Hello,

We equip patrol, search and rescue teams, and they keep asking for a camera aircraft that one person can carry with the rest of the kit. Please design us a folding quadcopter with a stabilised ball camera, for day and thermal reconnaissance. We expect to take 150 a year.

Folded, it has to go into a rucksack pocket of 350 x 200 x 110 mm, propellers on. Ready to fly it may weigh 2.0 kg at most. Unfolding it and changing the battery must need no tools and leave no loose pieces. The battery has to stay under 160 Wh, so that our people can take it on airliners.

It should hover for 35 minutes on one charge, and have full thrust of about twice its weight for gusts. It works in light rain and on days of up to 35 °C.

The ball carries two 12-megapixel daylight cameras, one wide and one narrow, and a 320 x 256 thermal core of 21 x 21 x 11 mm. Crews look straight down at the ground, but also up at roofs and windows, at least 60° above level. The picture must stay level when the aircraft banks by 30°. Our ground stations use an encrypted 2.4 GHz radio module of 46 x 40 mm that gives off 4 W; please build it in.

We also want a stop on the aircraft itself that cuts all drives, at least 60 mm from any propeller disc.

This is a premium product: weight and reliability come before price, though tooling has to make sense at our numbers.

We understand that you have the usual shop for small aircraft and instruments: machining, sheet metal, several kinds of printing, composites, and board assembly, with outside suppliers for moulding, casting, forging, springs, coatings, motors and optics.

Kind regards

The designer's answer:

**Large rotors in a small pocket**

Endurance and the pocket pull against each other, so I start there. I budget 1.8 kg, which is 4.4 N per rotor in hover. With 305 mm propellers the ideal hover power is about 89 W for all four; with 250 mm it is 108 W, because it rises as the diameter falls. I want the 305 mm.

Motors 380 mm apart across and 340 mm along leave 35 mm between the discs. Each arm is 165 mm from hinge to motor, swept 30°. The question is where four such arms go when folded. Laid end to end at one level, they are short: the camera takes about 90 mm of the 350, the hinges can then be some 240 mm apart, and each arm gets 105 mm. That puts the motors 276 mm apart across, and the propellers stay under 250 mm. Side by side at one level, the folded blades of two rotors would lie next to each other on either side of the hull. One rotor's pair takes about 45 mm at mid-length, so 64 + 4 x 45 = 244 mm breaks the 200 mm width.

So the pairs fold past each other at two heights, front tubes 70 mm above the ground and rear tubes 32 mm. The rear blade screws end 28.9 mm above their tube's axis and a front socket reaches 6.75 mm below its own, so the 38 mm step leaves at least 2.3 mm between them. The tightest place is at the front beam, where a folded rear hub lies 0.5 mm under the edge; play in the bushes can lift it as far, so that edge needs a chamfer. The rear pair must fold first: a folded front leg stands 23 mm from the rear hinge axis, in the way of the rear arm. Legs of two lengths make the aircraft stand level.

The tubes are carbon, 10 x 8 mm. A rotor's full thrust of 10 N acts 136 mm from the socket's mouth: 1,360 N·mm on 58 mm³ is 23 MPa.

**A hinge with wires through it**

At the hinge the same thrust makes 1.65 N·m. I don't want that in a printed shell, where creep would tilt the rotor. One milled 7075 beam joins each pair of hinges, and with equal thrust on both sides it keeps the sideways bending out of the hull. The sweep puts both rotors 82.5 mm off the beam's line, though, so its printed seat takes 2 x 10 N x 82.5 mm = 1.65 N·m of twist, and its creep has to be tested. Front and rear use the same beam and the same 7075 socket.

A single pin through each hinge would be simplest, but it fills the axis, and the motor leads would have to loop round it. I use two hardened 4 mm stub pins, one from above and one from below, with 7.2 mm between their ends. The leads cross the axis there and bend rather than stretch over the 113° of fold; how many folds they last has to be tested. The bushes are 10.6 mm apart between centres, so each carries about 155 N, or 11 MPa on bronze.

Each arm stops on a dowel. A sprung plunger with a 7° wedge enters a notch in the socket and presses the arm on that stop. With friction on flank and bore it holds itself above a coefficient of about 0.06. It can go 1.7 mm deeper, which takes up 0.2 mm of play and wear. I choose the rotors' directions so that their reaction torque also presses the arms on the open stops.

**Drive and energy**

I buy frameless outrunners of 700 rpm/V and build them into turned bases and bells. They give 0.0136 N·m per ampere, so the 11 A limit allows 0.15 N·m; I count on 0.14. Hover needs about 0.06, an estimate. Two flanged ball bearings carry each shaft, and a clip under the lower one takes the thrust.

With losses and electronics I estimate 200 W in hover. Eight 21700 cells, four in series and two in parallel, hold 8 x 3.6 V x 5 Ah = 144 Wh; the 82% of that above the landing warning lasts 0.59 h. Twelve cells would add 284 g, pass 2.0 kg and hold 216 Wh, too much for an airliner. The pack slides in from the tail on rails, keyed against wrong entry, and a sprung acetal bolt holds it.

The blades fold on shoulder screws, each with a wave washer that keeps it parked. They are thin, twisted and needed 1,200 times a year in two hands, so they earn moulds, in glass-filled nylon. Nothing else does. Hull, pods, legs and covers are laser-sintered nylon, which gives bosses, ducts and drains without tools. The hinges, motor parts, yoke and heat sinks are milled or turned, brackets and copper links laser-cut.

**A ball that sees down and up**

The ball hangs in a fork ahead of the hull, on four gel dampers. A third axis for pan would put a motor above the ball, just where the crews want to look up. The aircraft can yaw instead, so the gimbal only rolls and tilts. A one-sided yoke carries the tilt motor, and the roll motor sits behind the ball.

Both gimbal motors are direct-drive, rated at 0.022 N·m. If all 200 g of the gimbal were 3 mm off its axis, that would take 0.006 N·m. Wind and the leads' stiffness come on top, and have to be measured. A brass weight at the back balances the lenses. The shafts have 4 mm bores, through which the leads pass into the ball. The ball is closed on sealant and breathes through a membrane; a grooved aluminium piece takes the cameras' heat out through its front.

**Heat and rain in the hull**

Radio and video computer give off 10 W, also on the ground with the rotors still. They sit on a finned plate in the belly, and a small blower drives outside air through the fins in a duct that is shut off from the electronics. The power board's heat goes through a soft pad and an aluminium bridge into the front hinge beam, whose ends stand outside the hull, just beyond the rotors' discs.

The hull sheds rain rather than being watertight: a coaming under the hood, a foam gasket at the belly, and drains. The boards are to be lacquered, which isn't in the model yet. The compass sits in the right front leg, about 200 mm from the battery.

**Putting it together and taking it apart**

Each beam is built up with its arms first. The leads are threaded, the pins pressed in, and only then do the leads get their plugs. The front beam drops into the chassis from above, the rear one goes in from below. Boards follow through the open belly, then the nose and the gimbal. The belly cover, with its modules already plugged in, then closes the hull with eight screws; propellers and battery come last. For service that cover comes off first.

**Against the brief**

- Folded size: met, about 313 x 179 x 106 mm with the blades laid toward the hinges. The stop button on the hood makes the height: 94 + 8.5 for its body + 3 for its guard = 105.5 mm.
- Mass: 1.8 kg by the budget, to be weighed.
- No tools, no loose pieces: met, by thumb studs and the battery's latch.
- Battery: met, 144 Wh of 160 Wh. Above 100 Wh the airline has to approve it.
- Hover of 35 minutes: to be tested. On four-fifths of the charge it would be just missed, 34.6 minutes by the 200 W estimate. So I set the landing warning at 18% left, not 20%: 0.82 x 144 Wh / 200 W = 35.4 minutes, with less reserve. Above 202 W it is missed, and the pack needs cells of 5.5 Ah, which make 158 Wh.
- Thrust: to be tested. I estimate 9.7 N per rotor, or 2.2 times the weight.
- View: the tilt is met, 90° down and 90° up. How much of the fork and the propellers the wide camera sees when it looks up is to be tested. Roll: met, 35° each way.
- Cameras and radio module: met, all have their seats.
- Stop: met. The guarded button at the rear of the hood's top opens the main switch; the radio can stop the motors too. On the left flank it would be over 75 mm from the nearest disc, but the hand would reach down to it between the turning discs, and that risks cut fingers. It stands on a post, because the front blades turn level with the hood and the hand must stay above them. On the centreline, 104 mm behind the front motors, its cap keeps √(190² + 104²) - 152.5 - 2.8 = 61 mm from their discs; what its metal does to the satellite reception has to be tested.
- Light rain: to be tested.
- 35 °C: to be tested. I expect the power board near 90 °C at the full 46 A, and the flight controller must then ease off. That costs thrust in gusts, so the bridge's section or the beam's surface has to grow unless a heat sum shows otherwise; the closed pack needs such a sum too.
- Price: not costed.

Some weak spots stay open. The keel clears the ground by only 9 mm, and the blower breathes there, so tall grass is bad; the pocket leaves 4.5 mm at most for longer legs, and the buyer must say whether crews can start from a mat. At full thrust each cell gives 23 A of its 25 A; if a pair shares that unevenly, the pack needs stronger cells. The compass lies about 45 mm below a motor's magnets; if its heading strays under load, it must move down the leg. The gimbal has no brake and swings freely when off; it needs a catch for the rucksack, which isn't drawn yet. Changing an arm means unsoldering its plugs and pulling pressed pins; I have to ask whether the buyer's workshop can do that.

design.py (build123d, millimetres) builds the pieces and their assembly, and ends with product, the parts list, where each made piece names the folder of its shop programs. Its other words: bodies: what moves as one, the first standing still; joins: how the copies of a body hold; joints: a tree, each at 0 in the pose drawn; stops: copies that meet at the end of a range; springs: their two ends; cables: drawn only; order: each copy with the way it comes from, and how far; show: about six seconds of the product at work; yearly: how many are made in a year; spec: the ratings, loads, sizes and flows of such a product; drives: what moves each axis; tools: tool points with their payload; balances: it walks, flies, swims or balances. Part 1 of 4:

FILE: design.py
"""Folding reconnaissance quadcopter with a two-axis ball gimbal. The nose points to -y, so its left side is +x."""

import math

from build123d import *


# ---- Layout
SPAN, WHEELBASE = 380, 340  # motor centres
ARM, SWEEP = 165, 30  # hinge to motor; angle of an open arm from x
FOLD = 113  # travel of an arm
FRONT_Z, REAR_Z = 70, 32  # tube axes
HINGE_X = SPAN / 2 - ARM * math.cos(math.radians(SWEEP))
HINGE_Y = WHEELBASE / 2 - ARM * math.sin(math.radians(SWEEP))
PROPELLER_ANGLES = (49, 130, 121, 58)

# ---- Walls and fasteners
WALL = 1.6
BOSS_D, INSERT_D, INSERT_L, PILOT_D = 6, 3, 4, 1.7  # M2 heat-set inserts; pilot of a 2.2 thread-forming screw
CLEAR = {1.6: 1.8, 2: 2.3, 2.5: 2.8, 3: 3.4}
CSK = {2: 4.5, 2.5: 5.6}  # ISO 10642 heads
PCB, DRILL_POINT = 1.6, 0.3  # a drill's cone, in diameters

# ---- Arm hinge
BEAM_H, BEAM_W, BEAM_WAIST, GAP = 20, 17, 12, 14.1
POST_X = HINGE_X - 9  # root of the clevis
BEAM_SCREW = (24, 5.5)
WINDOW_X, WINDOW_STEP_X, WINDOW_STEP_Z, WINDOW_R = 30, 16, 0, 3.2
# The leads leave the beam on the outside of the fold, and cross the axis between two stub pins: their free way is as long folded as open
LEAD_HOLE_D, LEAD_HOLE_Y, LEAD_HOLE_Z, LEAD_HOLE_DEPTH = 5, -3.5, 1.7, POST_X - WINDOW_X + WINDOW_R
LEAD_BORE, BEAM_GROMMET_L, GROMMET_NOSE = 4, 11, 0.7  # of both grommets; the socket's stands so far out into the fork
PIN_D, PIN_HEAD_D, PIN_HEAD_H, PIN_PLAY, PIN_TIGHT = 4, 6, 1, 0.02, 0.025
STOP_D, STOP_HOLE_D = 2.5, 2.48
KNUCKLE_R, KNUCKLE_H, KNUCKLE_L, FORK_GAP, FORK_ROOT = 8.5, 13, 10, 6.8, 8.5
BUSH_D, BUSH_FLANGE_D, BUSH_FLANGE_H, BUSH_BORE, BUSH_TIGHT = 6, 8.5, 0.5, 4.02, 0.03
SOCKET_D, SOCKET_L, SOCKET_SEAT, SOCKET_BORE, WIRE_BORE = 13.5, 29, 11, 10.15, 6
# The plunger's wedge locks the arm open or folded, and presses it on its stop; a thumb stud under the beam draws it back. Pin and plunger are greased
DETENT_D, DETENT_Z, DETENT_BORE, DETENT_DEPTH, DETENT_TRAVEL = 6, -4, 19, 2.2, 2.7
DETENT_RESERVE = 1.7  # it can go so much deeper than drawn: about 0.6 takes up the play of pins and plunger, the rest is for tolerance and wear
WEDGE_W, WEDGE_L, WEDGE_ANGLE, WEDGE_CORNER, WEDGE_ROOT = 3.5, 4, 7, 0.8, 1.6  # width at the tip; angle of each flank
NOTCH_DEPTH, NOTCH_PLAY, NOTCH_CORNER = DETENT_DEPTH + DETENT_RESERVE + 0.1, 0.6, WEDGE_CORNER  # the play lies on the flank that faces the stop
PLUNGER_D, PLUNGER_L, PLUNGER_BORE, PLUNGER_SEAT = 5.96, 17.5, 4.2, 9.5
PLUNGER_TIP = HINGE_X - KNUCKLE_R + DETENT_DEPTH
STUD_D, STUD_L, STUD_AT, STUD_SEAT, STUD_SLOT = 3, 4, 3.3, 2.5, 3.2  # shoulder; from the plunger's tip and from its axis
DETENT_SPRING = dict(wire=0.45, outer=4, active_coils=11, free_length=18.5, fitted_length=round(PLUNGER_TIP - PLUNGER_SEAT - POST_X + DETENT_BORE, 2))  # presses with 3.4 to 6.6 N

# ---- Tube, pod and legs; heights from the tube's axis
TUBE_D, TUBE_BORE = 10, 8
POD_D, POD_FOOT_D, POD_BORE, POD_TOP, POD_BOTTOM = 29, 28, 24.8, 3, -8
POD_FLOOR, POD_SEAT = -5, -3
SLEEVE_END, SLEEVE_SEAT, SLEEVE_BORE, SLEEVE_RIB = 40, 17, 10.3, 1.2  # four ribs centre the tube in its glue gap
TUBE_PIN_D, TUBE_PIN_L, TUBE_PIN_HOLE, SOCKET_PIN, POD_PIN = 2, 12, 2.05, 20, 25  # cross pins clock the pod to the hinge; from the hinge and from the motor
SLEEVE = [(SLEEVE_END, 12.4, -6.2, 6.2), (31, 12.4, -6.2, 6.2), (23, 13, -6.7, 6.3), (16, 16.5, -7.7, 6.3), (9, 22, -7.8, 5.5)]  # from the motor: width, bottom, top
LEG_FLANGE, LEG_WALL, FOOT_H = 3, 1.3, 2
LEG_DRAIN = (3, 6)  # width and height of a slot at the lowest point of each leg's hollow, on its aft side
FRONT_LEG = ((17, 13, 4.5), (13, 10.5, 4))  # length, width and corner at top and foot
REAR_LEG = ((13, 12, 5), (9.5, 9, 4))
ANTENNA = (7, 0.8, 50)
COMPASS, COMPASS_AT = (6, 1.6, 9), (-2.9, -50)  # in the right front leg, 200 mm from the gimbal's magnets and from the pack; y and lower end

# ---- Rotor motor; heights from the tube's axis
MOTOR_CROSS = (16, 19)  # the usual M3 motor pattern
BASE_D, BASE_TOP, BASE_TUBE_D, BASE_TUBE_TOP, BASE_SHOULDER_D = 24.5, 1, 11.5, 9, 13
ROTOR_BEARING = (4, 9, 4, 10.3, 1, 5.6)  # F684ZZ: bore, outside, width, flange, its width, inner ring
STACK_D, STACK_Z, STACK_H, END_TURNS = 25, 3.8, 6, 1.6
BELL_D, RING_BORE, RING_Z, RING_TOP = 30, 28, 3.5, 12
BELL_SPIGOT, BELL_BORE, BELL_RIM, BELL_TOP, BELL_BOSS_D, BELL_BOSS_TOP = 1.5, 26.2, 13, 13.5, 13.5, 16
BELL_SPIGOT_D, BELL_CHAMFER = RING_BORE - 0.06, 0.6
BELL_WINDOWS, BELL_WINDOW_R, BELL_SPOKE, BELL_CORNER = 6, (7, 13), 1.6, 1.1
SHAFT_D, SHAFT_COLLAR_D, SHAFT_END, SHAFT_TOP, PRESS = 4, 5.2, -5.7, 18.5, 0.025
SHAFT_GROOVE, PILOT_PLAY, BEARING_TIGHT = -4.1, 0.04, 0.01  # the groove's upper flank
CLIP_GROOVE_D, CLIP_GROOVE_W = 3.2, 0.65  # DIN 6799 3.2

# ---- Propeller
PIVOT_R, HUB_EYE_D, HUB_W, HUB_BOTTOM, HUB_TOP, HUB_CORE, HUB_BLEND = 13, 12, 9, 18, 27.5, 7.2, 3.2
HUB_FOOT = (14.5, 8)
HUB_SLOT, HUB_SLOT_H, HUB_SCREW_R, HUB_PILOT_DEPTH = 21, 4.4, 4.5, 3.5
PIVOT_D, PIVOT_THREAD, WASHER_D, WASHER_H = 4, 3, 9, 0.5
WAVE_D, WAVE_H = 8, 0.4  # a wave washer under each blade, as fitted
BLADE_EYE_D, BLADE_NECK_W, BLADE_NECK_L, BLADE_ROOT_H = 10, 9, 9, 3
BLADE_Z = HUB_SLOT + WAVE_H + WASHER_H + BLADE_ROOT_H / 2
# from the pivot: leading and trailing edge, their heights, thickness, camber
BLADE = [(BLADE_NECK_L, 4.5, -4.5, 0, 0, 3, 0), (12, 5, -7.5, 0.3, -1, 2.9, 0.1), (16, 6.2, -12, 1.1, -3.4, 2.7, 0.5), (21, 7.8, -15, 2, -5.6, 2.5, 1),
         (27, 9, -15, 2.4, -5.7, 2.3, 1.2), (36, 9.8, -14, 2.4, -4.9, 2.1, 1.2), (50, 10.2, -12, 2.2, -3.6, 1.9, 1.1), (70, 10.4, -9.2, 1.9, -2.1, 1.7, 1),
         (90, 10.4, -6, 1.7, -1.1, 1.5, 0.8), (110, 10.2, -2.9, 1.5, -0.4, 1.3, 0.6), (124, 10, -0.7, 1.4, 0, 1.2, 0.5), (132, 9.6, 0.5, 1.3, 0.2, 1.1, 0.4),
         (137, 8.4, 1.5, 1.1, 0.4, 1, 0.3), (139.5, 6.5, 2.6, 0.9, 0.5, 0.9, 0.1)]
BLADE_EDGES, BLADE_ROOT_EDGES = (0.25, 0.3), {BLADE_NECK_L: (3, 3), 12: (2, 2), 16: (0.9, 1), 21: (0.35, 0.4)}  # lands at nose and tail; they grow into the square neck
BLADE_WALL, BLADE_BEVEL = 0.82, 0.8  # the section keeps the least wall that moulds, and thins to its trailing edge by a bevel
FOIL = [(0, 0), (0.02, 0.4), (0.08, 0.75), (0.3, 1), (0.65, 0.6), (1, 0)]  # share of the chord before the bevel, share of the thickness
FOIL_STEPS = [(s + math.sqrt(s)) / 2 for s, _ in FOIL]
_corner = Vector(HUB_CORE - PIVOT_R, HUB_W / 2)
BLADE_FOLD = round(math.degrees(math.atan2(_corner.Y, _corner.X) - math.asin(BLADE_NECK_W / 2 / _corner.length)), 1)  # the neck meets the hub's core

# ---- Fuselage, in the aircraft's frame
HULL_X, HULL_FRONT, HULL_TAIL, HULL_Z, HULL_CORNERS = 32, -100, 116.2, 22, (2.5, 10)
TRAY_Z, TRAY_FLOOR, RAIL_TOP, RAIL_END, BULKHEAD_Y = 44, 2, 57, 98, -50.3
DECK_Z, DECK_TOP, HOOD_TOP, HOOD_X, HOOD_REAR = 80, 81.5, 94, 35, -55
SHOULDER_X, PRONG_TIP, PRONG_BOTTOM, SKIRT_Z = 54, -189, 63, 74
NOTCH_X, NOTCH_Y, NOTCH_R = 33, -103, 17
CHEEK = [(-111, HOOD_TOP + 0.3), (-130, 84.7, 40), (-170, DECK_TOP - 0.3)]  # the hood's cheeks fall away under the front blades' tips
COAMING_Y, COAMING_H, COAMING_T, SCUPPER = -62, 3, 1.2, (6, 2.5)  # keep rain out of the tower, and let it off the tray
RAIL_FLARE, KEY_X, KEY_W, KEY_H, KEY_YS, KEY_PLAY = (10, 1.5, 3.5), 22.3, 1.6, 1.7, (45, 76), 0.5  # mouth: length, sideways, upward; a rib keys the pack
SHOULDER_RIBS = [(-95.5, 52, 6), (-80.5, 48, 6), (-73, 44, 5)]  # y, outer end, height at the hood
HOOD_SCREW, SHOULDER_SCREW, SHOULDER_SUNK = (29, -63), (48.5, -114), 2  # the heads lie flush with the deck
BELLY_Z, BELLY_R, RIM_W, BELLY_SEAT = 14, 5, 2.8, 17.5
GASKET_T, GASKET_H = 3, 2  # free and squeezed
DRAINS, DRAIN_D = [(24, -76), (22, 92)], 2
BELLY_SCREWS = [(14, -95.5), (27.5, -62), (27.5, 11), (27, 103)]
BELLY_HOLE, BELLY_SLOT = 2.4, 0.8  # ISO 273 medium; the four aft holes are slots, so much longer, for the unequal shrinkage of cover and hull
SINK_Y, SINK_W, SINK_L, SINK_BASE, FIN_H, FIN_T, FIN_GAP, FINS, FIN_L = 24, 47, 108, 3, 5, 1.2, 3.4, 8, 96
SINK_Z, SINK_SCREW_X, SINK_SCREW_YS = BELLY_Z + WALL, 20.5, (-34, 32)
VIDEO, RADIO = (-23, 54), (30, 40)  # middle on the sink and length
MODULE_W, MODULE_H, MODULE_PAD, MODULE_SOCKET = 46, 3.1, 0.5, 21
BLOWER, BLOWER_Y, BLOWER_EYE, DUCT_Z, DUCT_WALL = (30, 30, 7), -49.5, 21, 10.3, 1.2  # it draws from below and blows aft through the fins
RANGE_Y = -80
SWITCH_AT, SWITCH_D, SWITCH_L, SWITCH_GUARD = (0, -66), 8, 8.5, (12, 15, 3)  # x, y on the hood, the cap 61 mm from the nearest disc; guard: bore, outside, height
SWITCH_Z, SWITCH_BORE = HOOD_TOP + SWITCH_L, 15  # top of its post, above the front blades; the bore takes a socket spanner for the nut
RIB_T, GROMMET_D, GROMMET_LIP = 2.2, 11, 0.8  # the plugs of the gimbal harness pass the hole
GNSS_Y, GNSS_Z, GNSS_SCREW = -82, 85, (18.5, 11.5)

# ---- Circuit boards: size, screw holes, and where they lie
POWER_BOARD, POWER_HOLE, POWER_AT = (46, 38), (18.5, 15), (-73, 42.2)
BRIDGE_X, BRIDGE_FOOT, BRIDGE_HEAD, BRIDGE_FOOT_H, BRIDGE_HEAD_H = (-14, 1), (-83, -71.2), (-90.7, -79.3), 6, 7  # foot and head: ends in y, heights
BRIDGE_SCREWS, GAP_PAD = [(-10.5, 0), (-2.5, 0)], (2, 1.5)  # on the beam; the pad free and squeezed
ESC_BOARD, ESC_HOLE, ESC_X, ESC_YS, ESC_Z = (27, 42), (10.3, 17.8), 14.5, (-30, 55), 36
FLIGHT_BOARD, FLIGHT_HOLE, FLIGHT_AT = (46, 40), (15.25, 15.25), (12.5, 36.8)  # the usual 30.5 mm pattern
PAD_HOLE, PAD_D, PAD_LIP, PAD_SLEEVE_D, PAD_FLANGE = 4.6, 6.5, 1.4, 3, 0.5  # the flight controller floats in grommets; its screws tighten on sleeves
DRIVER_BOARD, DRIVER_HOLE, DRIVER_AT = (46, 36), (19.5, 14.5), (-72.5, 21)
PACK_BOARD, PACK_BOARD_Y = (44, 43), -41.2
BALL_BOARD, BALL_HOLE, BALL_BOARD_AT, THIN_PCB = (24, 24), (9, 9), (-3, 16), 1
ENCODER_L, ENCODER_W, ENCODER_NOTCH = 19, 19.4, 5.4
# Solder eyes and sockets, from the middle of their boards
# Amass MR30PW-M and XT30PW-M lie side by side and face opposite ways, so each plug has a free lane: middle of the pins and turn; pins (plus first), anchor legs and width
LINKS = {"phase": dict(at=(-5.6, 17.3), turn=0, pins=(-3.5, 0, 3.5), anchors=13, width=11.5), "supply": dict(at=(6.7, -18.7), turn=180, pins=(-2.5, 2.5), anchors=11, width=9.9)}
LINK_BACK, LINK_ANCHOR, LINK_MOUTH, LINK_H, LINK_NOSE, LINK_PLUG_L = 4.2, 10, 13.2, 5.2, 6, 8  # from the pins; height; a plug's nose, and its grip with the sleeved solder cups
LINK_PIN_D, LINK_HOLE_D, ANCHOR_D, ANCHOR_HOLE_D, SIGNAL_SOCKET = 1.7, 1.9, 0.8, 1, (4.4, 18)
BUS_PITCH = 3.7
BUS_EYES = [[((k + s) * BUS_PITCH, 16) for s in (0.5, -0.5)] for k in (-3, 3, -1, 1)]  # plus and minus of each motor controller
POWER_SOCKETS = {"flight": (-19.5, 0), "gimbal": (2, -15.5), "button": (-11.5, -15.5), "modules": (19.5, 0)}
FLIGHT_SOCKETS = {"power": (0, -16.5), "left motors": (-19.5, 5), "satellite": (-19.5, -5), "right motors": (19.5, 5), "compass": (19.5, -5), "video": (5, 16.5), "range": (-5, 16.5)}
DRIVER_SOCKETS = {"motors": (-8.5, -14), "sensors": (5.5, -14), "supply": (-8, 14), "video": (8, 14)}
BALANCE_EYES, THERMISTOR_EYES = [(-4.4, 0), (-2.2, 0), (0, 0)], [(2.2, 0), (4.4, 0)]
ENCODER_EYES, INERTIAL_EYES = (17.2, 0), (2, 4.5)
SOCKET_H, SOCKET_MOUTH = 5.5, 1.5  # top of an upright plug; middle of a lying one

# ---- Battery
PACK_X, PACK_FRONT, PACK_REAR, PACK_Z, PACK_TOP, PACK_SPLIT, PACK_WALL, PACK_R = 27, BULKHEAD_Y + 0.5, 106.7, 44.2, 91.4, 58.2, 1.4, 4
PACK_LEAN, PACK_KEEL, PACK_SILL = 2, (2, 5), (20, 2.4)  # lean of the lid's sides; ribs along the floor: width and height, place and height
PACK_MID, PACK_FLANGE = (PACK_Z + PACK_TOP) / 2, (2, 3)
KEY_SILL_X, KEY_SILL_Z = KEY_X - KEY_W / 2 - KEY_PLAY - 1.2, PACK_Z + PACK_WALL + PACK_SILL[1]  # inner face and top of the sill over the key's groove
CELL_D, CELL_L, CELL_SEAT_D, CELL_PITCH, CELL_Y, STRAP_T = 21.3, 70.5, 21.6, 22.6, -38.1, 0.3  # 21700
STRAP, CARRIER_L, SHIELD_T = (34, 9), 24, 1.2
TAB_W, TAB_REACH, TERMINAL_Z, TERMINAL_L, TERMINAL_SLOT = 8, 10, 5.5, 5.7, (9.4, 1)  # a strap's tab from the cells' axis; a terminal's from the pack's middle, and its length
MAIN_EYES = [(0, s * (TERMINAL_Z - (TERMINAL_SLOT[1] - STRAP_T) / 2)) for s in (-1, 1)]  # minus, plus; each tab lies on one wall of its slot
CONTACT_W, CONTACT_Z, CONTACT_H, CONTACT_FACE, CONTACT_BLADE, CONTACT_PITCH = 24, 50.5, 7.5, -61, 7.4, 3.3
CONTACT_XS, CONTACT_PIN_D, CONTACT_HOLE_D = [k * CONTACT_PITCH for k in (-3, -2, -1, 1, 2, 3)], 1.6, 1.8
DATA_STEPS, DATA_PIN_D, DATA_HOLE_D = (-1.5, 1.5), 0.6, 0.8  # two half blades in the middle carry the pack's data bus
PLUG_PINS = [(x, CONTACT_FACE - 4 - POWER_AT[0]) for x in CONTACT_XS]  # on their boards
SOCKET_PINS = [(x, CONTACT_Z + CONTACT_H / 2 - PACK_MID) for x in CONTACT_XS]
PLUG_DATA, SOCKET_DATA = ([(0, pins[0][1] + step) for step in DATA_STEPS] for pins in (PLUG_PINS, SOCKET_PINS))
SNOUT_FACE, SNOUT_WALL, SOCKET_SUNK, SOCKET_EAR = CONTACT_FACE + 0.8, 1.4, 0.8, (2, 2)  # the case shrouds the socket, and holds it by two ears: width, thickness
SEAL_W, SEAL_T, SEAL_SUNK = 3, 3, 1.5  # a foam frame round the snout, which also presses the pack back on its latch
LATCH_W, LATCH_T, LATCH_Z, LATCH_TOP, LATCH_TRAVEL, LATCH_PLAY, LATCH_Y = 16, 7, 29, 47.2, 5, 0.2, PACK_REAR + 0.05
LATCH_TAB_W, LATCH_TAB_Z, LATCH_SCREW = 9, 39.5, (5.3, 31.5)  # the head of this M2 screw rides in a slot of the tail
LATCH_WELL_Z, LATCH_SEAT = LATCH_Z - LATCH_TRAVEL, 36
LATCH_SPRING = dict(wire=0.45, outer=4.6, active_coils=8, free_length=16, fitted_length=round(LATCH_SEAT - LATCH_WELL_Z, 1))

# ---- Gimbal; heights of its motor from the mounting face
ROLL_X, GIMBAL_Y, GIMBAL_Z = 4, -162, 53  # roll and tilt axes cross at the centre of mass of yoke and ball
YOKE_X, YOKE_Y, YOKE_T, YOKE_H, YOKE_R, YOKE_END = 25, 32, 4.5, 28, 12, ROLL_X - 11
YOKE_FLOOR, YOKE_POCKET_D, YOKE_CHANNEL, YOKE_CHANNEL_R = 2, 24.6, (3.2, 3.4), 8
YOKE_COVER_RIM, YOKE_COVER_SCREW = 1.5, (16, 12)
GM_L, GM_PCD, GM_BASE_D, GM_BASE_H, GM_TUBE_D, GM_TUBE_TOP, GM_LEAD_D, GM_CLIP_HOLE = 15, 19, 26, 3, 12, 10.6, 2.6, 12
GIMBAL_BEARING = (6, 10, 3, 11.2, 0.6, 7.4)  # MF106ZZ
GM_STACK_D, GM_STACK_Z, GM_STACK_H, GM_END_TURNS, GM_SHOULDER_D = 22, 4.7, 5, 1.2, 13.4
GM_CUP_D, GM_CUP_BORE, GM_CUP_Z, GM_RING_H, GM_CUP_STEP_D, GM_CUP_FLOOR = 29, 27, 4.5, 5.5, 25, 11.8
GM_SHAFT_D, GM_SHAFT_BORE, GM_COLLAR_D, GM_SHAFT_END, GM_PILOT, GM_GROOVE = 6, 4, 7.2, -4.2, 0.8, -1
GM_GROOVE_D, GM_GROOVE_W = 5, 0.75  # DIN 6799 5
SHROUD_D, SHROUD_H, ROLL_SHROUD, ROLL_SCREW = 37, 6.7, (52, 37, 8, 13), (21.5, 13.6)
ROLL_Y = GIMBAL_Y + YOKE_Y + YOKE_T + GM_L  # mounting face of the roll motor
HANGER_T, HANGER_ARM_Z, HANGER_ARM_X, HANGER_BOW = 2, 7.5, (29, 41), (39.5, 47)  # the arms bow out round the swing of the lenses
DAMPERS, DAMPER_D, DAMPER_H = [(40.5, -174), (35, -122)], 11, 12
DAMPER_Z = GIMBAL_Z + HANGER_ARM_Z + HANGER_T
ROLL_RANGE, TILT_RANGE = 35, 90  # each way

# ---- Ball, from its centre
BALL_X, BALL_R, BALL_WALL, BALL_FACE, BALL_SIDE = -2, 31, 1.5, -21, 19.5
BALL_SCREWS, BALL_SCREW_SEAT = [(-2.5, 26.5), (15.5, 21.5), (15.5, -21.5), (0, -26.5)], -11.7
# x and z, barrel, its front, window, lens
LENSES = {"narrow": ((-12, 15), 20, -25, 14, 13), "wide": ((-22.5, 0), 13, -22.5, 9, 7.5), "thermal": ((-7.5, -11), 19, -28, 11, 12)}
WINDOW_T, WINDOW_SUNK = 1, 2
CAMERA_SCREWS = {"narrow": (4.2, 3.6), "wide": (0, 4.6), "thermal": (8, -8)}  # M1.6, one each way from the lens axis
CARRIER_T, CARRIER_Y, CARRIER_WEB_Z, CARRIER_WEB_END = 1.5, 8, 12.5, -18.5
CARRIER_X = YOKE_X - GM_L - BALL_X  # face of the tilt rotor
CARRIER_SCREWS, HARNESS_HOLE, HARNESS_HOLE_D = [(6.5, 18), (6.5, -18), (-20.4, -11.3)], (1, 6), 6.4
# Micro-coax sockets on the cameras' flanks, in the lane between them: x and z of the mouth; the plugs, 2.8 x 1 end on, pass the hollow shafts
CAMERA_SOCKETS, CAMERA_SOCKET = {"narrow": (-10, 7), "wide": (-15, 3.7), "thermal": (-10, 0.5)}, (4, 6, 2.4)
WEIGHT_D, WEIGHT_L, WEIGHT_AT, WEIGHT_SEAT = 13, 7.5, (-3, 2.4), 26.5  # balances the lenses about the tilt axis
BALL_SINK_X, BALL_SINK_Z, BALL_SINK_R, BALL_SINK_ROOT, BALL_SINK_BACK = (6, 17.5), (-11, 12), 28, 25, -13
BALL_GROOVES, BALL_GROOVE_W, BALL_GROOVE_PITCH, BALL_SINK_SCREW = 4, 1, 2.4, (-16, 8)
# The ball is shut with sealant at its seam, round the motor's cup and round the heat sink, and breathes through a membrane
SEALANT_T, SEAM_PAD_D, CUP_BEAD = 0.5, 4.2, (1, 0.7)  # the halves meet on a pad round each screw; the cup's bead: height and width
PLUG_SUNK = 0.4  # a set screw blanks the cup's spare thread, in thread sealant; it bears on nothing
VENT_AT, VENT_D, VENT_HOLE, VENT_T = (14, -14), 5.5, 2, 0.3  # y and z in the flat side

ADD, CUT, KEEP = Mode.ADD, Mode.SUBTRACT, Mode.INTERSECT


# ---- Planes, sketches and patterns
def level(z):
    """Sketches in x, y; extrudes upward."""
    return Plane.XY.offset(z)


def front(y):
    """Sketches in x, z; extrudes toward the nose."""
    return Plane.XZ.offset(-y)


def side(x):
    """Sketches in y, z; extrudes toward +x."""
    return Plane.YZ.offset(x)


def outline(plane, points):
    """A polygon; a third number rounds that corner."""
    with BuildSketch() as sketch:
        Polygon(*[p[:2] for p in points], align=None)
        for x, y, radius in (p for p in points if len(p) == 3):
            fillet(sketch.vertices().sort_by_distance((x, y))[0], radius)
    return plane * sketch.sketch


def panel(plane, u0, u1, v0, v1, radius=0):
    return outline(plane, [(u, v, radius) if radius else (u, v) for u, v in ((u0, v0), (u1, v0), (u1, v1), (u0, v1))])


def discs(plane, d, points=((0, 0),)):
    with BuildSketch() as sketch, Locations(*points):
        Circle(d / 2)
    return plane * sketch.sketch


def slot(plane, a, b, width):
    with BuildSketch() as sketch:
        SlotCenterPoint((Vector(a) + Vector(b)) / 2, b, width)
    return plane * sketch.sketch


def half_section(*points):
    """Radii and heights of a piece that is round about z."""
    return outline(Plane.XZ, points)


def drilled(d, depth):
    """The room of a blind hole along z, with the drill's point."""
    with BuildPart() as part:
        revolve(half_section((0, 0), (d / 2, 0), (d / 2, depth), (0, depth + DRILL_POINT * d)), Axis.Z)
    return part.part


def mirrored(half):
    """An outline from its +x half."""
    return [*half, *[(-p[0], *p[1:]) for p in reversed(half)]]


def pairs(*points):
    return [(s * x, y) for x, y in points for s in (1, -1)]


def corners(x, y, about=(0, 0)):
    return [(about[0] + i * x, about[1] + j * y) for j in (-1, 1) for i in (1, -1)]


def diagonal(x, y, about=(0, 0)):
    return [(about[0] + s * x, about[1] + s * y) for s in (1, -1)]


def shifted(points, dx):
    return [(x + dx, y) for x, y in points]


def polar(radius, angle):
    return radius * math.cos(math.radians(angle)), radius * math.sin(math.radians(angle))


def ring(radius, count, start=0):
    return [polar(radius, start + 360 * k / count) for k in range(count)]


def on_arm(along, across, angle):
    """A point of the front left socket in the beam's frame, with the arm at that angle from x."""
    point = Vector(along, across).rotate(Axis.Z, angle)
    return HINGE_X + point.X, point.Y


STOP_PINS = pairs(on_arm(8.5, -KNUCKLE_R - STOP_D / 2, -SWEEP), on_arm(13, (SOCKET_D + STOP_D) / 2, FOLD - SWEEP))
MOTOR_SCREWS, LEG_SCREWS = diagonal(MOTOR_CROSS[0] / 2, 0), diagonal(0, MOTOR_CROSS[1] / 2)
GM_SCREWS, GM_ROTOR_SCREWS, GM_LEAD = ring(GM_PCD / 2, 4, -45), ring(GM_PCD / 2, 4), polar(GM_PCD / 2, 90)
CARRIER_ROTOR_SCREWS, YOKE_COVER_SCREWS = GM_ROTOR_SCREWS[1:], [(YOKE_COVER_SCREW[0], s * YOKE_COVER_SCREW[1]) for s in (1, -1)]
YOKE_SCREWS = shifted(GM_SCREWS, ROLL_X)
SINK_SCREWS = pairs(*[(SINK_SCREW_X, y) for y in SINK_SCREW_YS])
MODULE_SCREWS = [p for y, length in (VIDEO, RADIO) for p in corners(SINK_SCREW_X, length / 2 - 3, (0, y))]
ESC_PLACES = [(s * ESC_X, y) for y in ESC_YS for s in (1, -1)]
ESC_SCREWS = [p for place in ESC_PLACES for p in diagonal(*ESC_HOLE, place)]
POWER_SCREWS, FLIGHT_SCREWS = corners(*POWER_HOLE, (0, POWER_AT[0])), corners(*FLIGHT_HOLE, (0, FLIGHT_AT[0]))
DRIVER_SCREWS, GNSS_SCREWS = corners(*DRIVER_HOLE, (0, DRIVER_AT[0])), corners(*GNSS_SCREW, (0, GNSS_Y))
BALL_BOARD_SCREWS = diagonal(*BALL_HOLE, (BALL_BOARD_AT[0], 0))
CELL_AXES = corners(CELL_PITCH / 2, CELL_PITCH / 2, (0, PACK_MID))
CELL_BLOCKS = (CELL_Y, CELL_Y + CELL_L + 2 * STRAP_T)
FLIGHT_BOSS, FLIGHT_FLANGE = FLIGHT_AT[1] + PAD_LIP, FLIGHT_AT[1] - PCB - PAD_LIP


# ---- Fuselage
def hull_plan(z, inset=0):
    nose, tail = (max(r - inset, 0.8) for r in HULL_CORNERS)
    return outline(level(z), mirrored([(HULL_X - inset, HULL_FRONT + inset, nose), (HULL_X - inset, HULL_TAIL - inset, tail)]))


def contact_frame(plane, grown):
    """The battery socket's section, grown all round."""
    return panel(plane, -CONTACT_W / 2 - grown, CONTACT_W / 2 + grown, CONTACT_Z - grown, CONTACT_Z + CONTACT_H + grown, 0.8 + grown / 2)


def rail_way(y, aside=0, up=0):
    """The room of the pack's side and flange in one rail."""
    rail, groove, lip = PACK_X + 0.3 + aside, PACK_X + PACK_FLANGE[0] + 0.3 + aside, TRAY_Z + 3.5 + up
    return outline(front(y), [(0, TRAY_Z), (groove, TRAY_Z), (groove, lip), (rail, lip), (rail, RAIL_TOP + 1), (0, RAIL_TOP + 1)])


def make_chassis():
    inner, ceiling, shelf = HULL_X - WALL, TRAY_Z - TRAY_FLOOR, FRONT_Z - BEAM_H / 2
    rail, groove, window = PACK_X + 0.3, PACK_X + PACK_FLANGE[0] + 0.3, SNOUT_WALL + 0.3
    with BuildPart() as part:
        # Battery rails, cheeks, hinge fairing and shell horn of one side
        extrude(outline(front(RAIL_END), [(groove, TRAY_Z), (HULL_X, TRAY_Z), (HULL_X, 50), (groove, RAIL_TOP), (rail, RAIL_TOP), (rail, TRAY_Z + 3.5), (groove, TRAY_Z + 3.5)]), RAIL_END - BULKHEAD_Y)
        extrude(outline(side(rail), [(BULKHEAD_Y, RAIL_TOP), (-15, RAIL_TOP), (BULKHEAD_Y, DECK_Z)]), groove - rail)
        loft([panel(side(groove), HINGE_Y - 15, RAIL_END, ceiling, RAIL_TOP - 0.5), panel(side(HINGE_X + 5.5), HINGE_Y - 7, HINGE_Y + 6, ceiling, ceiling + 1)])
        extrude(discs(level(ceiling), PIN_HEAD_D + 1.5, [(HINGE_X, HINGE_Y)]), 15, mode=CUT)
        loft([rail_way(RAIL_END - RAIL_FLARE[0]), rail_way(RAIL_END, *RAIL_FLARE[1:])], mode=CUT)
        extrude(panel(side(rail), BULKHEAD_Y, BULKHEAD_Y + SCUPPER[0], TRAY_Z, TRAY_Z + SCUPPER[1]), HULL_X - rail, mode=CUT)
        extrude(outline(level(FRONT_Z), [(24, HULL_FRONT + 1), (30, -102), (37, -105.5), (46, -115), (50, -112), (42, -103), (37, -98.5), (inner, -96.5), (inner, HULL_FRONT + 1)]), DECK_Z - FRONT_Z)
        extrude(discs(level(FRONT_Z), BOSS_D, [SHOULDER_SCREW]), DECK_Z - FRONT_Z)
        mirror(about=Plane.YZ)
        # Hull: electronics bay under the tray, open tower in the nose
        extrude(hull_plan(HULL_Z), TRAY_Z - HULL_Z)
        extrude(outline(level(TRAY_Z), mirrored([(HULL_X, HULL_FRONT, HULL_CORNERS[0]), (HULL_X, BULKHEAD_Y)])), DECK_Z - TRAY_Z)
        extrude(hull_plan(HULL_Z, RIM_W), 2, mode=CUT)
        extrude(hull_plan(HULL_Z + 2, WALL), ceiling - HULL_Z - 2, mode=CUT)
        extrude(panel(level(ceiling), -inner, inner, HULL_FRONT + WALL, BULKHEAD_Y - 2, 0.9), DECK_Z - ceiling, mode=CUT)
        # Roof and coaming under the hood's rear; key of the pack
        extrude(panel(level(DECK_Z), -inner - 0.5, inner + 0.5, COAMING_Y, BULKHEAD_Y - 1), -WALL)
        coaming = [(inner + COAMING_T, BEAM_W / 2 + 0.2 - HINGE_Y), (inner + COAMING_T, HOOD_SCREW[1] - 4.4), (HOOD_SCREW[0] - 4.4, HOOD_SCREW[1] - 4.4), (HOOD_SCREW[0] - 4.4, COAMING_Y + COAMING_T)]
        opening = [(x - COAMING_T, y - COAMING_T) for x, y in coaming]
        extrude(outline(level(DECK_Z - WALL), mirrored([coaming[0], (coaming[1][0], COAMING_Y + COAMING_T)])) - outline(level(DECK_Z - WALL), mirrored(opening)), WALL)
        extrude(outline(level(DECK_Z), mirrored(coaming)) - outline(level(DECK_Z), mirrored(opening)), COAMING_H)
        extrude(slot(level(TRAY_Z), *[(KEY_X, y) for y in KEY_YS], KEY_W), KEY_H)
        # Seats of the two hinge beams with their cross ribs
        beam = BEAM_W / 2 + 0.2
        extrude(panel(level(shelf), -inner - 0.5, inner + 0.5, HULL_FRONT + 1, -HINGE_Y + beam), -2.5)
        extrude(panel(level(shelf), BRIDGE_X[0] - 1, 13, -HINGE_Y - 6, beam - HINGE_Y, 1.5), -2.5, mode=CUT)
        extrude(panel(level(shelf - 8), -inner - 0.5, inner + 0.5, beam - HINGE_Y, beam + RIB_T - HINGE_Y), 12)
        extrude(panel(level(ceiling), -inner - 0.5, inner + 0.5, HINGE_Y - beam - RIB_T, HINGE_Y + beam + RIB_T), -5)
        for y, z in ((-HINGE_Y, FRONT_Z), (HINGE_Y, REAR_Z)):
            extrude(panel(side(0), y - beam, y + beam, z - BEAM_H / 2, z + BEAM_H / 2), HULL_X + 2, both=True, mode=CUT)
        with Locations(Plane((0, -HINGE_Y, shelf - 2.5), z_dir=(0, 0, -1), x_dir=(1, 0, 0)), Plane((0, HINGE_Y, TRAY_Z))), Locations(*corners(*BEAM_SCREW)):
            CounterSinkHole(CLEAR[2.5] / 2, CSK[2.5] / 2, 3, 90)
        # Bosses of the boards
        power, flight = POWER_AT[1], FLIGHT_BOSS
        extrude(discs(level(power), BOSS_D, POWER_SCREWS[:2]), shelf - power - 1)
        for x, y in POWER_SCREWS[2:]:
            extrude(slot(level(power), (x, y), (x, BULKHEAD_Y - 3.5), BOSS_D), 10)
        extrude(discs(level(ESC_Z), BOSS_D - 1, ESC_SCREWS), ceiling - ESC_Z + 1)
        extrude(discs(level(flight), PAD_D, FLIGHT_SCREWS), ceiling - flight + 1)
        for z, points, depth in ((power, POWER_SCREWS, 6), (ESC_Z, ESC_SCREWS, 5.8), (flight, FLIGHT_SCREWS, 5.1)):
            extrude(discs(level(z), PILOT_D, points), depth, mode=CUT)
        # Bosses of the covers' inserts
        extrude(discs(level(DECK_Z), BOSS_D - 0.2, pairs(HOOD_SCREW)), -8)
        extrude(discs(level(DECK_Z), BOSS_D + 1, pairs(SHOULDER_SCREW)), -SHOULDER_SUNK, mode=CUT)
        for screw_at, z in ((HOOD_SCREW, DECK_Z), (SHOULDER_SCREW, DECK_Z - SHOULDER_SUNK)):
            extrude(discs(level(z), INSERT_D, pairs(screw_at)), -INSERT_L - 2, mode=CUT)
        extrude(discs(level(HULL_Z), BOSS_D + 1, pairs(*BELLY_SCREWS)), 7)
        extrude(discs(level(HULL_Z), INSERT_D, pairs(*BELLY_SCREWS)), INSERT_L + 1.5, mode=CUT)
        # Well of the battery latch; the tail backs the bolt on both sides of its tab
        well, tab = LATCH_W / 2 + LATCH_PLAY, LATCH_TAB_W / 2 + 0.4
        extrude(panel(level(LATCH_WELL_Z - WALL), -well - WALL, well + WALL, LATCH_Y - LATCH_PLAY - WALL, HULL_TAIL - 0.5), TRAY_Z - LATCH_WELL_Z)
        extrude(panel(level(LATCH_WELL_Z), -well, well, LATCH_Y - LATCH_PLAY, LATCH_Y + LATCH_T + LATCH_PLAY), 25, mode=CUT)
        extrude(panel(level(LATCH_TAB_Z - LATCH_TRAVEL - 2.3), -tab, tab, LATCH_Y, HULL_TAIL + 1), 15, mode=CUT)
        extrude(slot(front(HULL_TAIL), (LATCH_SCREW[0], LATCH_SCREW[1] - 0.3), (LATCH_SCREW[0], LATCH_SCREW[1] - LATCH_TRAVEL - 0.1), 4.4), 3, mode=CUT)
        # Openings for battery contact with its seal and gimbal harness
        extrude(contact_frame(front(BULKHEAD_Y), window + SEAL_W + 1), SEAL_SUNK + 1.5)
        extrude(contact_frame(front(BULKHEAD_Y), window + SEAL_W + 0.2), SEAL_SUNK, mode=CUT)
        extrude(contact_frame(front(BULKHEAD_Y), window), SEAL_SUNK + 1.5, mode=CUT)
        extrude(discs(front(HULL_FRONT + WALL), GROMMET_D, [(ROLL_X, GIMBAL_Z)]), WALL, mode=CUT)
        extrude(panel(front(HULL_FRONT + WALL), ROLL_X - GROMMET_D / 2, ROLL_X + GROMMET_D / 2, GIMBAL_Z, shelf), -2 * GROMMET_LIP, mode=CUT)
    return part.part


def seal_outline():
    return contact_frame(Plane.XY, SNOUT_WALL + 0.3 + SEAL_W) - contact_frame(Plane.XY, SNOUT_WALL + 0.3)


def make_contact_seal():
    with BuildPart() as part:
        extrude(seal_outline(), SEAL_T)
    return part.part


def notch(z, grown=0):
    """The gap between the prongs."""
    return outline(level(z), mirrored([(NOTCH_X + 1.5 + grown, PRONG_TIP - 5), (NOTCH_X + grown, -135), (NOTCH_X + grown, NOTCH_Y + grown, NOTCH_R + grown)]))


def make_nose_shell():
    plan = mirrored([(52.6, PRONG_TIP, 4), (SHOULDER_X, -120), (SHOULDER_X, -87, 8), (36, -56), (HULL_X + 1, BULKHEAD_Y)])
    damper_top, tip = DAMPER_Z + DAMPER_H, PRONG_TIP + 0.6
    with BuildPart() as deck:
        extrude(outline(level(DECK_Z), plan), DECK_TOP - DECK_Z)
        fillet(deck.edges().group_by(Axis.Z)[-1], 1.1)
    with BuildPart() as part:
        # Hood, whose cheeks run down onto the prongs
        extrude(outline(level(DECK_Z), mirrored([(41.5, -169), (HOOD_X + 2, -134), (HOOD_X, HOOD_REAR, 3)])), HOOD_TOP - DECK_Z)
        fillet(part.edges().group_by(Axis.Z)[-1], 1.2)
        extrude(outline(side(0), [*CHEEK, (CHEEK[-1][0], CHEEK[0][1])]), SHOULDER_X, both=True, mode=CUT)
        # Deck, lip of the prongs and skirt of the fork
        add(deck.part)
        extrude(outline(level(DECK_Z), plan) & panel(level(DECK_Z), -SHOULDER_X, SHOULDER_X, PRONG_TIP - 1, PRONG_TIP + 5), -2.5)
        extrude(notch(SKIRT_Z, WALL) & panel(level(SKIRT_Z), -SHOULDER_X, SHOULDER_X, -128, 0), DECK_Z - SKIRT_Z)
        extrude(notch(SKIRT_Z), HOOD_TOP - SKIRT_Z, mode=CUT)
        room = panel(level(DECK_Z), WALL - HOOD_X, HOOD_X - WALL, -120, HOOD_REAR - WALL, 1.5) - notch(DECK_Z, WALL)
        extrude(room, HOOD_TOP - DECK_Z - WALL, mode=CUT)
        for s in (1, -1):
            # Outer wall and tip of the prong; ribs of the shoulder
            def across(y, points):
                return outline(front(y), [(s * x, z) for x, z in points])
            loft([across(NOTCH_Y, [(52.2, PRONG_BOTTOM + 2), (53.8, PRONG_BOTTOM + 2), (53.8, DECK_Z + 0.5), (52.2, DECK_Z + 0.5)]),
                  across(tip + 1, [(48.4, PRONG_BOTTOM), (50, PRONG_BOTTOM), (51.6, DECK_Z + 0.5), (50, DECK_Z + 0.5)])])
            extrude(across(tip + WALL, [(41, PRONG_BOTTOM + 1), (49.6, PRONG_BOTTOM), (51.2, DECK_Z), (41, DECK_Z)]), WALL)
            for y, end, height in SHOULDER_RIBS:
                extrude(across(y, [(HOOD_X - 1, DECK_TOP), (end, DECK_TOP), (end, DECK_TOP + 0.6), (HOOD_X - 1, DECK_TOP + height)]), 0.7, both=True)
        extrude(discs(level(DECK_Z), PIN_HEAD_D + 1.5, pairs((HINGE_X, -HINGE_Y))), DECK_TOP - DECK_Z, mode=CUT)
        # Screws to the chassis
        extrude(discs(level(DECK_Z), BOSS_D + 1.6, pairs(HOOD_SCREW)), HOOD_TOP - DECK_Z - 1)
        extrude(discs(level(DECK_Z + 2), 4.6, pairs(HOOD_SCREW)), HOOD_TOP - DECK_Z, mode=CUT)
        extrude(discs(level(DECK_Z), BOSS_D + 0.4, pairs(SHOULDER_SCREW)), -SHOULDER_SUNK)
        extrude(discs(level(DECK_TOP), 4.2, pairs(SHOULDER_SCREW)), -SHOULDER_SUNK, mode=CUT)
        extrude(discs(level(DECK_Z), CLEAR[2], pairs(HOOD_SCREW, SHOULDER_SCREW)), SHOULDER_SUNK, both=True, mode=CUT)
        # Pads of the dampers; posts of the satellite receiver
        extrude(discs(level(SKIRT_Z), DAMPER_D + 2, pairs(DAMPERS[1])), damper_top - SKIRT_Z + 1, mode=CUT)
        extrude(discs(level(damper_top), BOSS_D + 1, pairs(*DAMPERS)), DECK_Z - damper_top + 0.5)
        extrude(discs(level(damper_top), CLEAR[2], pairs(DAMPERS[0])), DECK_TOP - damper_top, mode=CUT)
        extrude(discs(level(damper_top), INSERT_D, pairs(DAMPERS[1])), INSERT_L + 1, mode=CUT)
        extrude(discs(level(damper_top), CLEAR[2], pairs(DAMPERS[1])), 10.5, mode=CUT)
        extrude(discs(level(GNSS_Z), BOSS_D - 1, GNSS_SCREWS), HOOD_TOP - GNSS_Z - 1)
        extrude(discs(level(GNSS_Z), PILOT_D, GNSS_SCREWS), 6, mode=CUT)
        # Post of the arming button with its guard, whose gap lets the rain off
        extrude(discs(level(HOOD_TOP - 1), SWITCH_BORE + 2 * WALL, [SWITCH_AT]), SWITCH_Z - HOOD_TOP + 1)
        extrude(discs(level(SWITCH_Z), SWITCH_GUARD[1], [SWITCH_AT]) - discs(level(SWITCH_Z), SWITCH_GUARD[0], [SWITCH_AT]), SWITCH_GUARD[2])
        extrude(panel(level(SWITCH_Z), -1.5, 1.5, SWITCH_AT[1], SWITCH_AT[1] + SWITCH_GUARD[1]), SWITCH_GUARD[2], mode=CUT)
        extrude(discs(level(HOOD_TOP - 2 * WALL), SWITCH_BORE, [SWITCH_AT]), SWITCH_Z - HOOD_TOP + WALL, mode=CUT)
        extrude(discs(level(SWITCH_Z - WALL), SWITCH_D + 0.3, [SWITCH_AT]), WALL, mode=CUT)
    return part.part


def belly_tub(inset):
    top = HULL_Z - GASKET_H
    with BuildPart() as part:
        extrude(outline(front(HULL_TAIL), mirrored([(HULL_X - inset, BELLY_Z + inset, BELLY_R - inset), (HULL_X - inset, top)])), HULL_TAIL - HULL_FRONT)
        ends = [(HULL_FRONT + inset, top), (HULL_FRONT + inset, BELLY_Z + inset, BELLY_R - inset), (HULL_TAIL - inset, BELLY_Z + inset, BELLY_R - inset), (HULL_TAIL - inset, top)]
        extrude(outline(side(0), ends), HULL_X, both=True, mode=KEEP)
        extrude(hull_plan(BELLY_Z, inset), top - BELLY_Z, mode=KEEP)
    return part.part


def belly_seats(z, d):
    """An outline at each screw of the cover: round at the front four, which place it, and oblong at the aft four."""
    oblong = [slot(level(z), (x, y - BELLY_SLOT / 2), (x, y + BELLY_SLOT / 2), d) for x, y in pairs(*BELLY_SCREWS[2:])]
    return discs(level(z), d, pairs(*BELLY_SCREWS[:2])) + oblong

def make_belly_cover():
    top, fins = HULL_Z - GASKET_H, (FINS * FIN_T + (FINS - 1) * FIN_GAP) / 2 + 0.3
    pocket, duct_end = BLOWER[0] / 2 + 0.25, SINK_Y + FIN_L / 2 + 2
    with BuildPart() as part:
        add(belly_tub(0))
        add(belly_tub(WALL), mode=CUT)
        extrude(hull_plan(top, 1) - hull_plan(top, RIM_W), -1.4)
        extrude(belly_seats(BELLY_Z, BOSS_D + 0.8), top - BELLY_Z)
        add(belly_tub(0), mode=KEEP)
        # Keel: the blower's pocket and the duct over the fins, outside the bay; drains of the bay
        nose, mouth = BLOWER_Y - pocket - DUCT_WALL, BLOWER_Y + pocket
        keel = [(nose - 6, BELLY_Z), (nose - 1, DUCT_Z - DUCT_WALL, 3), (duct_end, DUCT_Z - DUCT_WALL), (duct_end, BELLY_Z)]
        extrude(outline(side(0), keel), fins + DUCT_WALL, both=True)
        extrude(panel(level(SINK_Z), -pocket - DUCT_WALL, pocket + DUCT_WALL, nose, SINK_Y - SINK_L / 2 - 0.4), DUCT_Z + BLOWER[2] + 0.5 - SINK_Z)
        extrude(panel(level(DUCT_Z), -pocket, pocket, BLOWER_Y - pocket, mouth, 1), BLOWER[2] + 1, mode=CUT)
        throat = [(mouth - 1, DUCT_Z), (mouth - 1, SINK_Z + 0.7), (mouth, SINK_Z + 0.7), (mouth + 3, BELLY_Z + 0.4), (SINK_Y, BELLY_Z + 0.4), (SINK_Y, DUCT_Z)]
        extrude(outline(side(0), throat), pocket - 1, both=True, mode=CUT)
        extrude(panel(level(DUCT_Z), -fins, fins, SINK_Y - SINK_L / 2, duct_end), BELLY_Z - DUCT_Z, mode=CUT)
        grille = discs(level(DUCT_Z), BLOWER_EYE, [(0, BLOWER_Y)]) - [panel(level(DUCT_Z), x - 0.6, x + 0.6, nose, mouth) for x in (-5.4, 0, 5.4)]
        extrude(grille, -DUCT_WALL, mode=CUT)
        extrude(discs(level(BELLY_Z), DRAIN_D, pairs(*DRAINS)), WALL, mode=CUT)
        extrude(belly_seats(top, 4.4), GASKET_H)  # these limit the gasket's squeeze
        extrude(belly_seats(BELLY_Z, BELLY_HOLE), HULL_Z - BELLY_Z, mode=CUT)
        extrude(belly_seats(BELLY_Z, 4.4), BELLY_SEAT - BELLY_Z, mode=CUT)
        extrude(panel(level(BELLY_Z), -fins, fins, SINK_Y - FIN_L / 2 - 0.4, SINK_Y + FIN_L / 2 + 0.4), WALL, mode=CUT)
        extrude(discs(level(BELLY_Z), CLEAR[2], [(x, SINK_Y + y) for x, y in SINK_SCREWS]), WALL, mode=CUT)
        extrude(discs(level(SINK_Z), 3, [(x, SINK_Y + y) for x, y in MODULE_SCREWS]), -0.6, mode=CUT)
        extrude(discs(level(BELLY_Z + 1), BOSS_D - 1, DRIVER_SCREWS), DRIVER_AT[1] - BELLY_Z - 1)
        extrude(discs(level(DRIVER_AT[1]), PILOT_D, DRIVER_SCREWS), -5.8, mode=CUT)
        extrude(panel(level(SINK_Z), -8.5, 8.5, RANGE_Y - 7.5, RANGE_Y + 7.5, 1), 2)
        extrude(panel(level(SINK_Z), -7.2, 7.2, RANGE_Y - 6.2, RANGE_Y + 6.2), 2, mode=CUT)
        extrude(discs(level(BELLY_Z), 8, [(0, RANGE_Y)]), WALL, mode=CUT)
    return part.part


def gasket_outline():
    with BuildSketch() as sketch:
        add(hull_plan(0) - hull_plan(0, RIM_W))
        add(belly_seats(0, 8.4))
        add(belly_seats(0, 4.6), mode=CUT)
    return sketch.sketch


def make_belly_gasket():  # closed-cell foam, soft enough for the cover's spans; what still gets in leaves by the drains
    with BuildPart() as part:
        extrude(gasket_outline(), GASKET_T)
    return part.part


FIN_XS = [(k - (FINS - 1) / 2) * (FIN_T + FIN_GAP) for k in range(FINS)]


def sink_outline():
    return panel(Plane.XY, -SINK_W / 2, SINK_W / 2, -SINK_L / 2, SINK_L / 2, 3)


def make_heat_sink():
    with BuildPart() as part:
        extrude(sink_outline(), SINK_BASE)
        with BuildSketch(), Locations(*[(x, 0) for x in FIN_XS]):
            Rectangle(FIN_T, FIN_L)
        extrude(amount=-FIN_H)
        extrude(discs(Plane.XY, 2, SINK_SCREWS + MODULE_SCREWS), SINK_BASE, mode=CUT)
    return part.part


BRIDGE_Z = (POWER_AT[1] + GAP_PAD[1], FRONT_Z - BEAM_H / 2)


def heat_bridge_profile():
    """The heat bridge from the side: its foot lies under the chassis's cross rib, its head under the beam."""
    (toe, heel), (nose, neck), (low, high) = BRIDGE_FOOT, BRIDGE_HEAD, BRIDGE_Z
    step, chin = low + BRIDGE_FOOT_H, high - BRIDGE_HEAD_H
    return outline(side(BRIDGE_X[0]), [(toe, low), (heel, low), (heel, step), (neck, step, 2.6), (neck, high), (nose, high), (nose, chin), (toe, chin, 2.6)])


def make_heat_bridge():
    with BuildPart() as part:
        extrude(heat_bridge_profile(), BRIDGE_X[1] - BRIDGE_X[0])
        extrude(discs(level(BRIDGE_Z[1]), CLEAR[2], [(x, y - HINGE_Y) for x, y in BRIDGE_SCREWS]), -BRIDGE_HEAD_H, mode=CUT)
    return part.part


# ---- Arm hinge
def beam_outline():
    w, waist, x = BEAM_W / 2, BEAM_WAIST / 2, HINGE_X
    return outline(Plane.XY, mirrored([(13, -waist, 5), (18, -w, 3), (x - 6.5, -w, 4.5), (x - 1.5, -15.7, 2), (x + 5.8, -15.7, 3), (x + 5.8, 4, 5),
                                       (x - 3, 17, 2), (x - 10.6, 17, 1), (x - 10.6, w, 4.5), (18, w, 3), (13, waist, 5)]))


def beam_window():
    return outline(Plane.XZ, mirrored([(WINDOW_STEP_X, -GAP / 2, WINDOW_R), (WINDOW_STEP_X, WINDOW_STEP_Z, 1), (WINDOW_X, WINDOW_STEP_Z, WINDOW_R), (WINDOW_X, GAP / 2, WINDOW_R)]))


STUD_WAY = [PLUNGER_TIP - STUD_AT + end for end in ((STUD_SLOT - STUD_D) / 2 - DETENT_TRAVEL, DETENT_RESERVE - (STUD_SLOT - STUD_D) / 2)]  # centres of the slot's ends


def make_hinge_beam():
    with BuildPart() as part:
        extrude(beam_outline(), BEAM_H / 2, both=True)
        extrude(beam_window(), BEAM_W, both=True, mode=CUT)
        for s in (1, -1):
            extrude(panel(side(s * POST_X), -20, 20, -GAP / 2, GAP / 2), s * 20, mode=CUT)
            add(Plane((s * POST_X, 0, DETENT_Z), z_dir=(-s, 0, 0)) * drilled(DETENT_D, DETENT_BORE), mode=CUT)
            add(Plane((s * POST_X, LEAD_HOLE_Y, LEAD_HOLE_Z), z_dir=(-s, 0, 0)) * drilled(LEAD_HOLE_D, LEAD_HOLE_DEPTH), mode=CUT)
            extrude(slot(level(-BEAM_H / 2), *[(s * x, 0) for x in STUD_WAY], STUD_SLOT), BEAM_H / 2 + DETENT_Z, mode=CUT)
        extrude(discs(Plane.XY, PIN_D, pairs((HINGE_X, 0))), BEAM_H, both=True, mode=CUT)
        extrude(discs(Plane.XY, STOP_HOLE_D, STOP_PINS), BEAM_H, both=True, mode=CUT)
        extrude(discs(Plane.XY, 2.5, corners(*BEAM_SCREW)), BEAM_H, both=True, mode=CUT)
        extrude(discs(Plane.XY, 2, BRIDGE_SCREWS), -BEAM_H, mode=CUT)
    return part.part


def knuckle_outline():
    with BuildSketch() as sketch:
        Circle(KNUCKLE_R)
        Rectangle(KNUCKLE_L, 2 * KNUCKLE_R, align=(Align.MIN, Align.CENTER))
    return sketch.sketch


def wedge_half(behind):
    """Half the width of the plunger's wedge, so far behind its tip."""
    return WEDGE_W / 2 + behind * math.tan(math.radians(WEDGE_ANGLE))


def lock_notches():
    """Open and folded: one flank of each lies on the wedge when the arm is on that stop."""
    floor, mouth, tip, notches = KNUCKLE_R - NOTCH_DEPTH, KNUCKLE_R + 2.5, KNUCKLE_R - DETENT_DEPTH, []
    near, far = wedge_half(floor - tip), wedge_half(mouth - tip)
    for folded, s in ((0, 1), (FOLD, -1)):
        points = [(floor, -s * near, NOTCH_CORNER), (mouth, -s * far), (mouth, s * (far + NOTCH_PLAY)), (floor, s * (near + NOTCH_PLAY), NOTCH_CORNER)]
        notches.append(outline(Rot(0, 0, 180 + SWEEP - folded), points[::s]))
    return notches


def make_arm_socket():
    with BuildPart() as part:
        extrude(discs(side(KNUCKLE_L), SOCKET_D), SOCKET_L - KNUCKLE_L)
        extrude(discs(side(SOCKET_SEAT), SOCKET_BORE), SOCKET_L, mode=CUT)
        chamfer(part.edges().group_by(Axis.X)[-1], 0.4)
        extrude(knuckle_outline(), KNUCKLE_H / 2, both=True)
        extrude(panel(side(FORK_ROOT), -10, 10, -FORK_GAP / 2, FORK_GAP / 2), -20, mode=CUT)
        for lock in lock_notches():
            extrude(lock, KNUCKLE_H, both=True, mode=CUT)
        extrude(discs(side(0), WIRE_BORE), SOCKET_L, mode=CUT)
        extrude(discs(Plane.XY, BUSH_D), KNUCKLE_H, both=True, mode=CUT)
        extrude(discs(Plane.XZ, TUBE_PIN_HOLE, [(SOCKET_PIN, 0)]), SOCKET_D, both=True, mode=CUT)
    return part.part


BUSH_L = (KNUCKLE_H - FORK_GAP) / 2


def make_hinge_bush():  # the press closes its bore, so each pair is reamed again in its socket
    bore, seat, flange = BUSH_BORE / 2, (BUSH_D + BUSH_TIGHT) / 2, BUSH_FLANGE_D / 2
    with BuildPart() as part:
        revolve(half_section((bore, -BUSH_L), (seat - 0.3, -BUSH_L), (seat, 0.3 - BUSH_L), (seat, 0), (flange, 0), (flange, BUSH_FLANGE_H), (bore, BUSH_FLANGE_H)), Axis.Z)
    return part.part


PIN_SEAT, PIN_L, PIN_PRY = (BEAM_H - GAP) / 2, (BEAM_H - FORK_GAP) / 2 - 0.2, 0.4


def make_hinge_pin():
    """A stub, pressed into one lug of the beam up to its head; it runs in the bush of that ear. A puller's claws go under the head's bevel."""
    r, seat, head = (PIN_D - PIN_PLAY) / 2, (PIN_D + PIN_TIGHT) / 2, PIN_HEAD_D / 2
    with BuildPart() as part:
        revolve(half_section((0, PIN_HEAD_H), (head, PIN_HEAD_H), (head, PIN_PRY), (head - PIN_PRY, 0), (seat, 0), (seat, 0.2 - PIN_SEAT), (r, -PIN_SEAT),
                             (r, 0.3 - PIN_L), (r - 0.3, -PIN_L), (0, -PIN_L)), Axis.Z)
    return part.part


def wedge_outline():
    """The plunger from below, from its tip back to past the wedge's root."""
    root, wide = wedge_half(WEDGE_L + WEDGE_ROOT), PLUNGER_D / 2 + WEDGE_ROOT
    return outline(Plane.XZ, mirrored([(wide, -PLUNGER_L), (wide, -WEDGE_L - WEDGE_ROOT), (root, -WEDGE_L - WEDGE_ROOT, WEDGE_ROOT), (WEDGE_W / 2, 0, WEDGE_CORNER)]))


def make_detent_plunger():
    r, bore = PLUNGER_D / 2, PLUNGER_BORE / 2
    with BuildPart() as part:
        revolve(half_section((0, -PLUNGER_SEAT), (bore, -PLUNGER_SEAT), (bore, -PLUNGER_L), (r - 0.3, -PLUNGER_L), (r, 0.3 - PLUNGER_L), (r, 0), (0, 0)), Axis.Z)
        extrude(wedge_outline(), PLUNGER_D, both=True, mode=KEEP)
        extrude(discs(front(-STUD_SEAT), STUD_SLOT, [(0, -STUD_AT)]), r, mode=CUT)
        extrude(discs(Plane.XZ, 2, [(0, -STUD_AT)]), r, both=True, mode=CUT)
    return part.part


def coil(spring):
    with BuildPart() as part:
        extrude(discs(Plane.XY, spring["outer"]) - discs(Plane.XY, spring["outer"] - 2 * spring["wire"]), spring["fitted_length"])
    return part.part


def make_detent_spring():
    return coil(DETENT_SPRING)


# ---- Pod and legs
def make_motor_pod():
    with BuildPart() as part:
        for x, width, bottom, top in SLEEVE:
            with BuildSketch(side(-x)), Locations((0, (bottom + top) / 2)):
                Ellipse(width / 2, (top - bottom) / 2 - 0.01)
        loft()
        revolve(half_section((0, POD_BOTTOM), (POD_FOOT_D / 2, POD_BOTTOM, 0.8), (POD_D / 2, POD_TOP), (0, POD_TOP)), Axis.Z)
        extrude(discs(level(POD_TOP), BELL_D + 1.4), 10, mode=CUT)
        extrude(discs(level(POD_SEAT), POD_BORE), 10, mode=CUT)
        extrude(discs(level(POD_FLOOR), POD_BORE), -10, mode=CUT)
        extrude(discs(level(POD_FLOOR), ROTOR_BEARING[3] + 0.5), 5, mode=CUT)
        extrude(discs(level(POD_FLOOR), CLEAR[3], MOTOR_SCREWS + LEG_SCREWS), 5, mode=CUT)
        ribs = discs(side(-SLEEVE_SEAT), SLEEVE_RIB, ring((TUBE_D + SLEEVE_RIB) / 2, 4, 45))
        extrude(discs(side(-SLEEVE_SEAT), SLEEVE_BORE) - ribs, -SLEEVE_END, mode=CUT)
        extrude(discs(side(2 - SLEEVE_END), SLEEVE_BORE), -2, mode=CUT)
        extrude(discs(Plane.XZ, TUBE_PIN_HOLE, [(-POD_PIN, 0)]), POD_D, both=True, mode=CUT)
        # Ways of the phase leads, the antenna's and the compass's lead
        extrude(panel(side(-SLEEVE_SEAT), -3.2, 3.2, -2.8, 4, 1), 5.5, mode=CUT)
        for s in (1, -1):
            extrude(panel(level(-2), -15, -10.6, *sorted((s * 1.2, s * 3.6))), -4.4, mode=CUT)
    return part.part
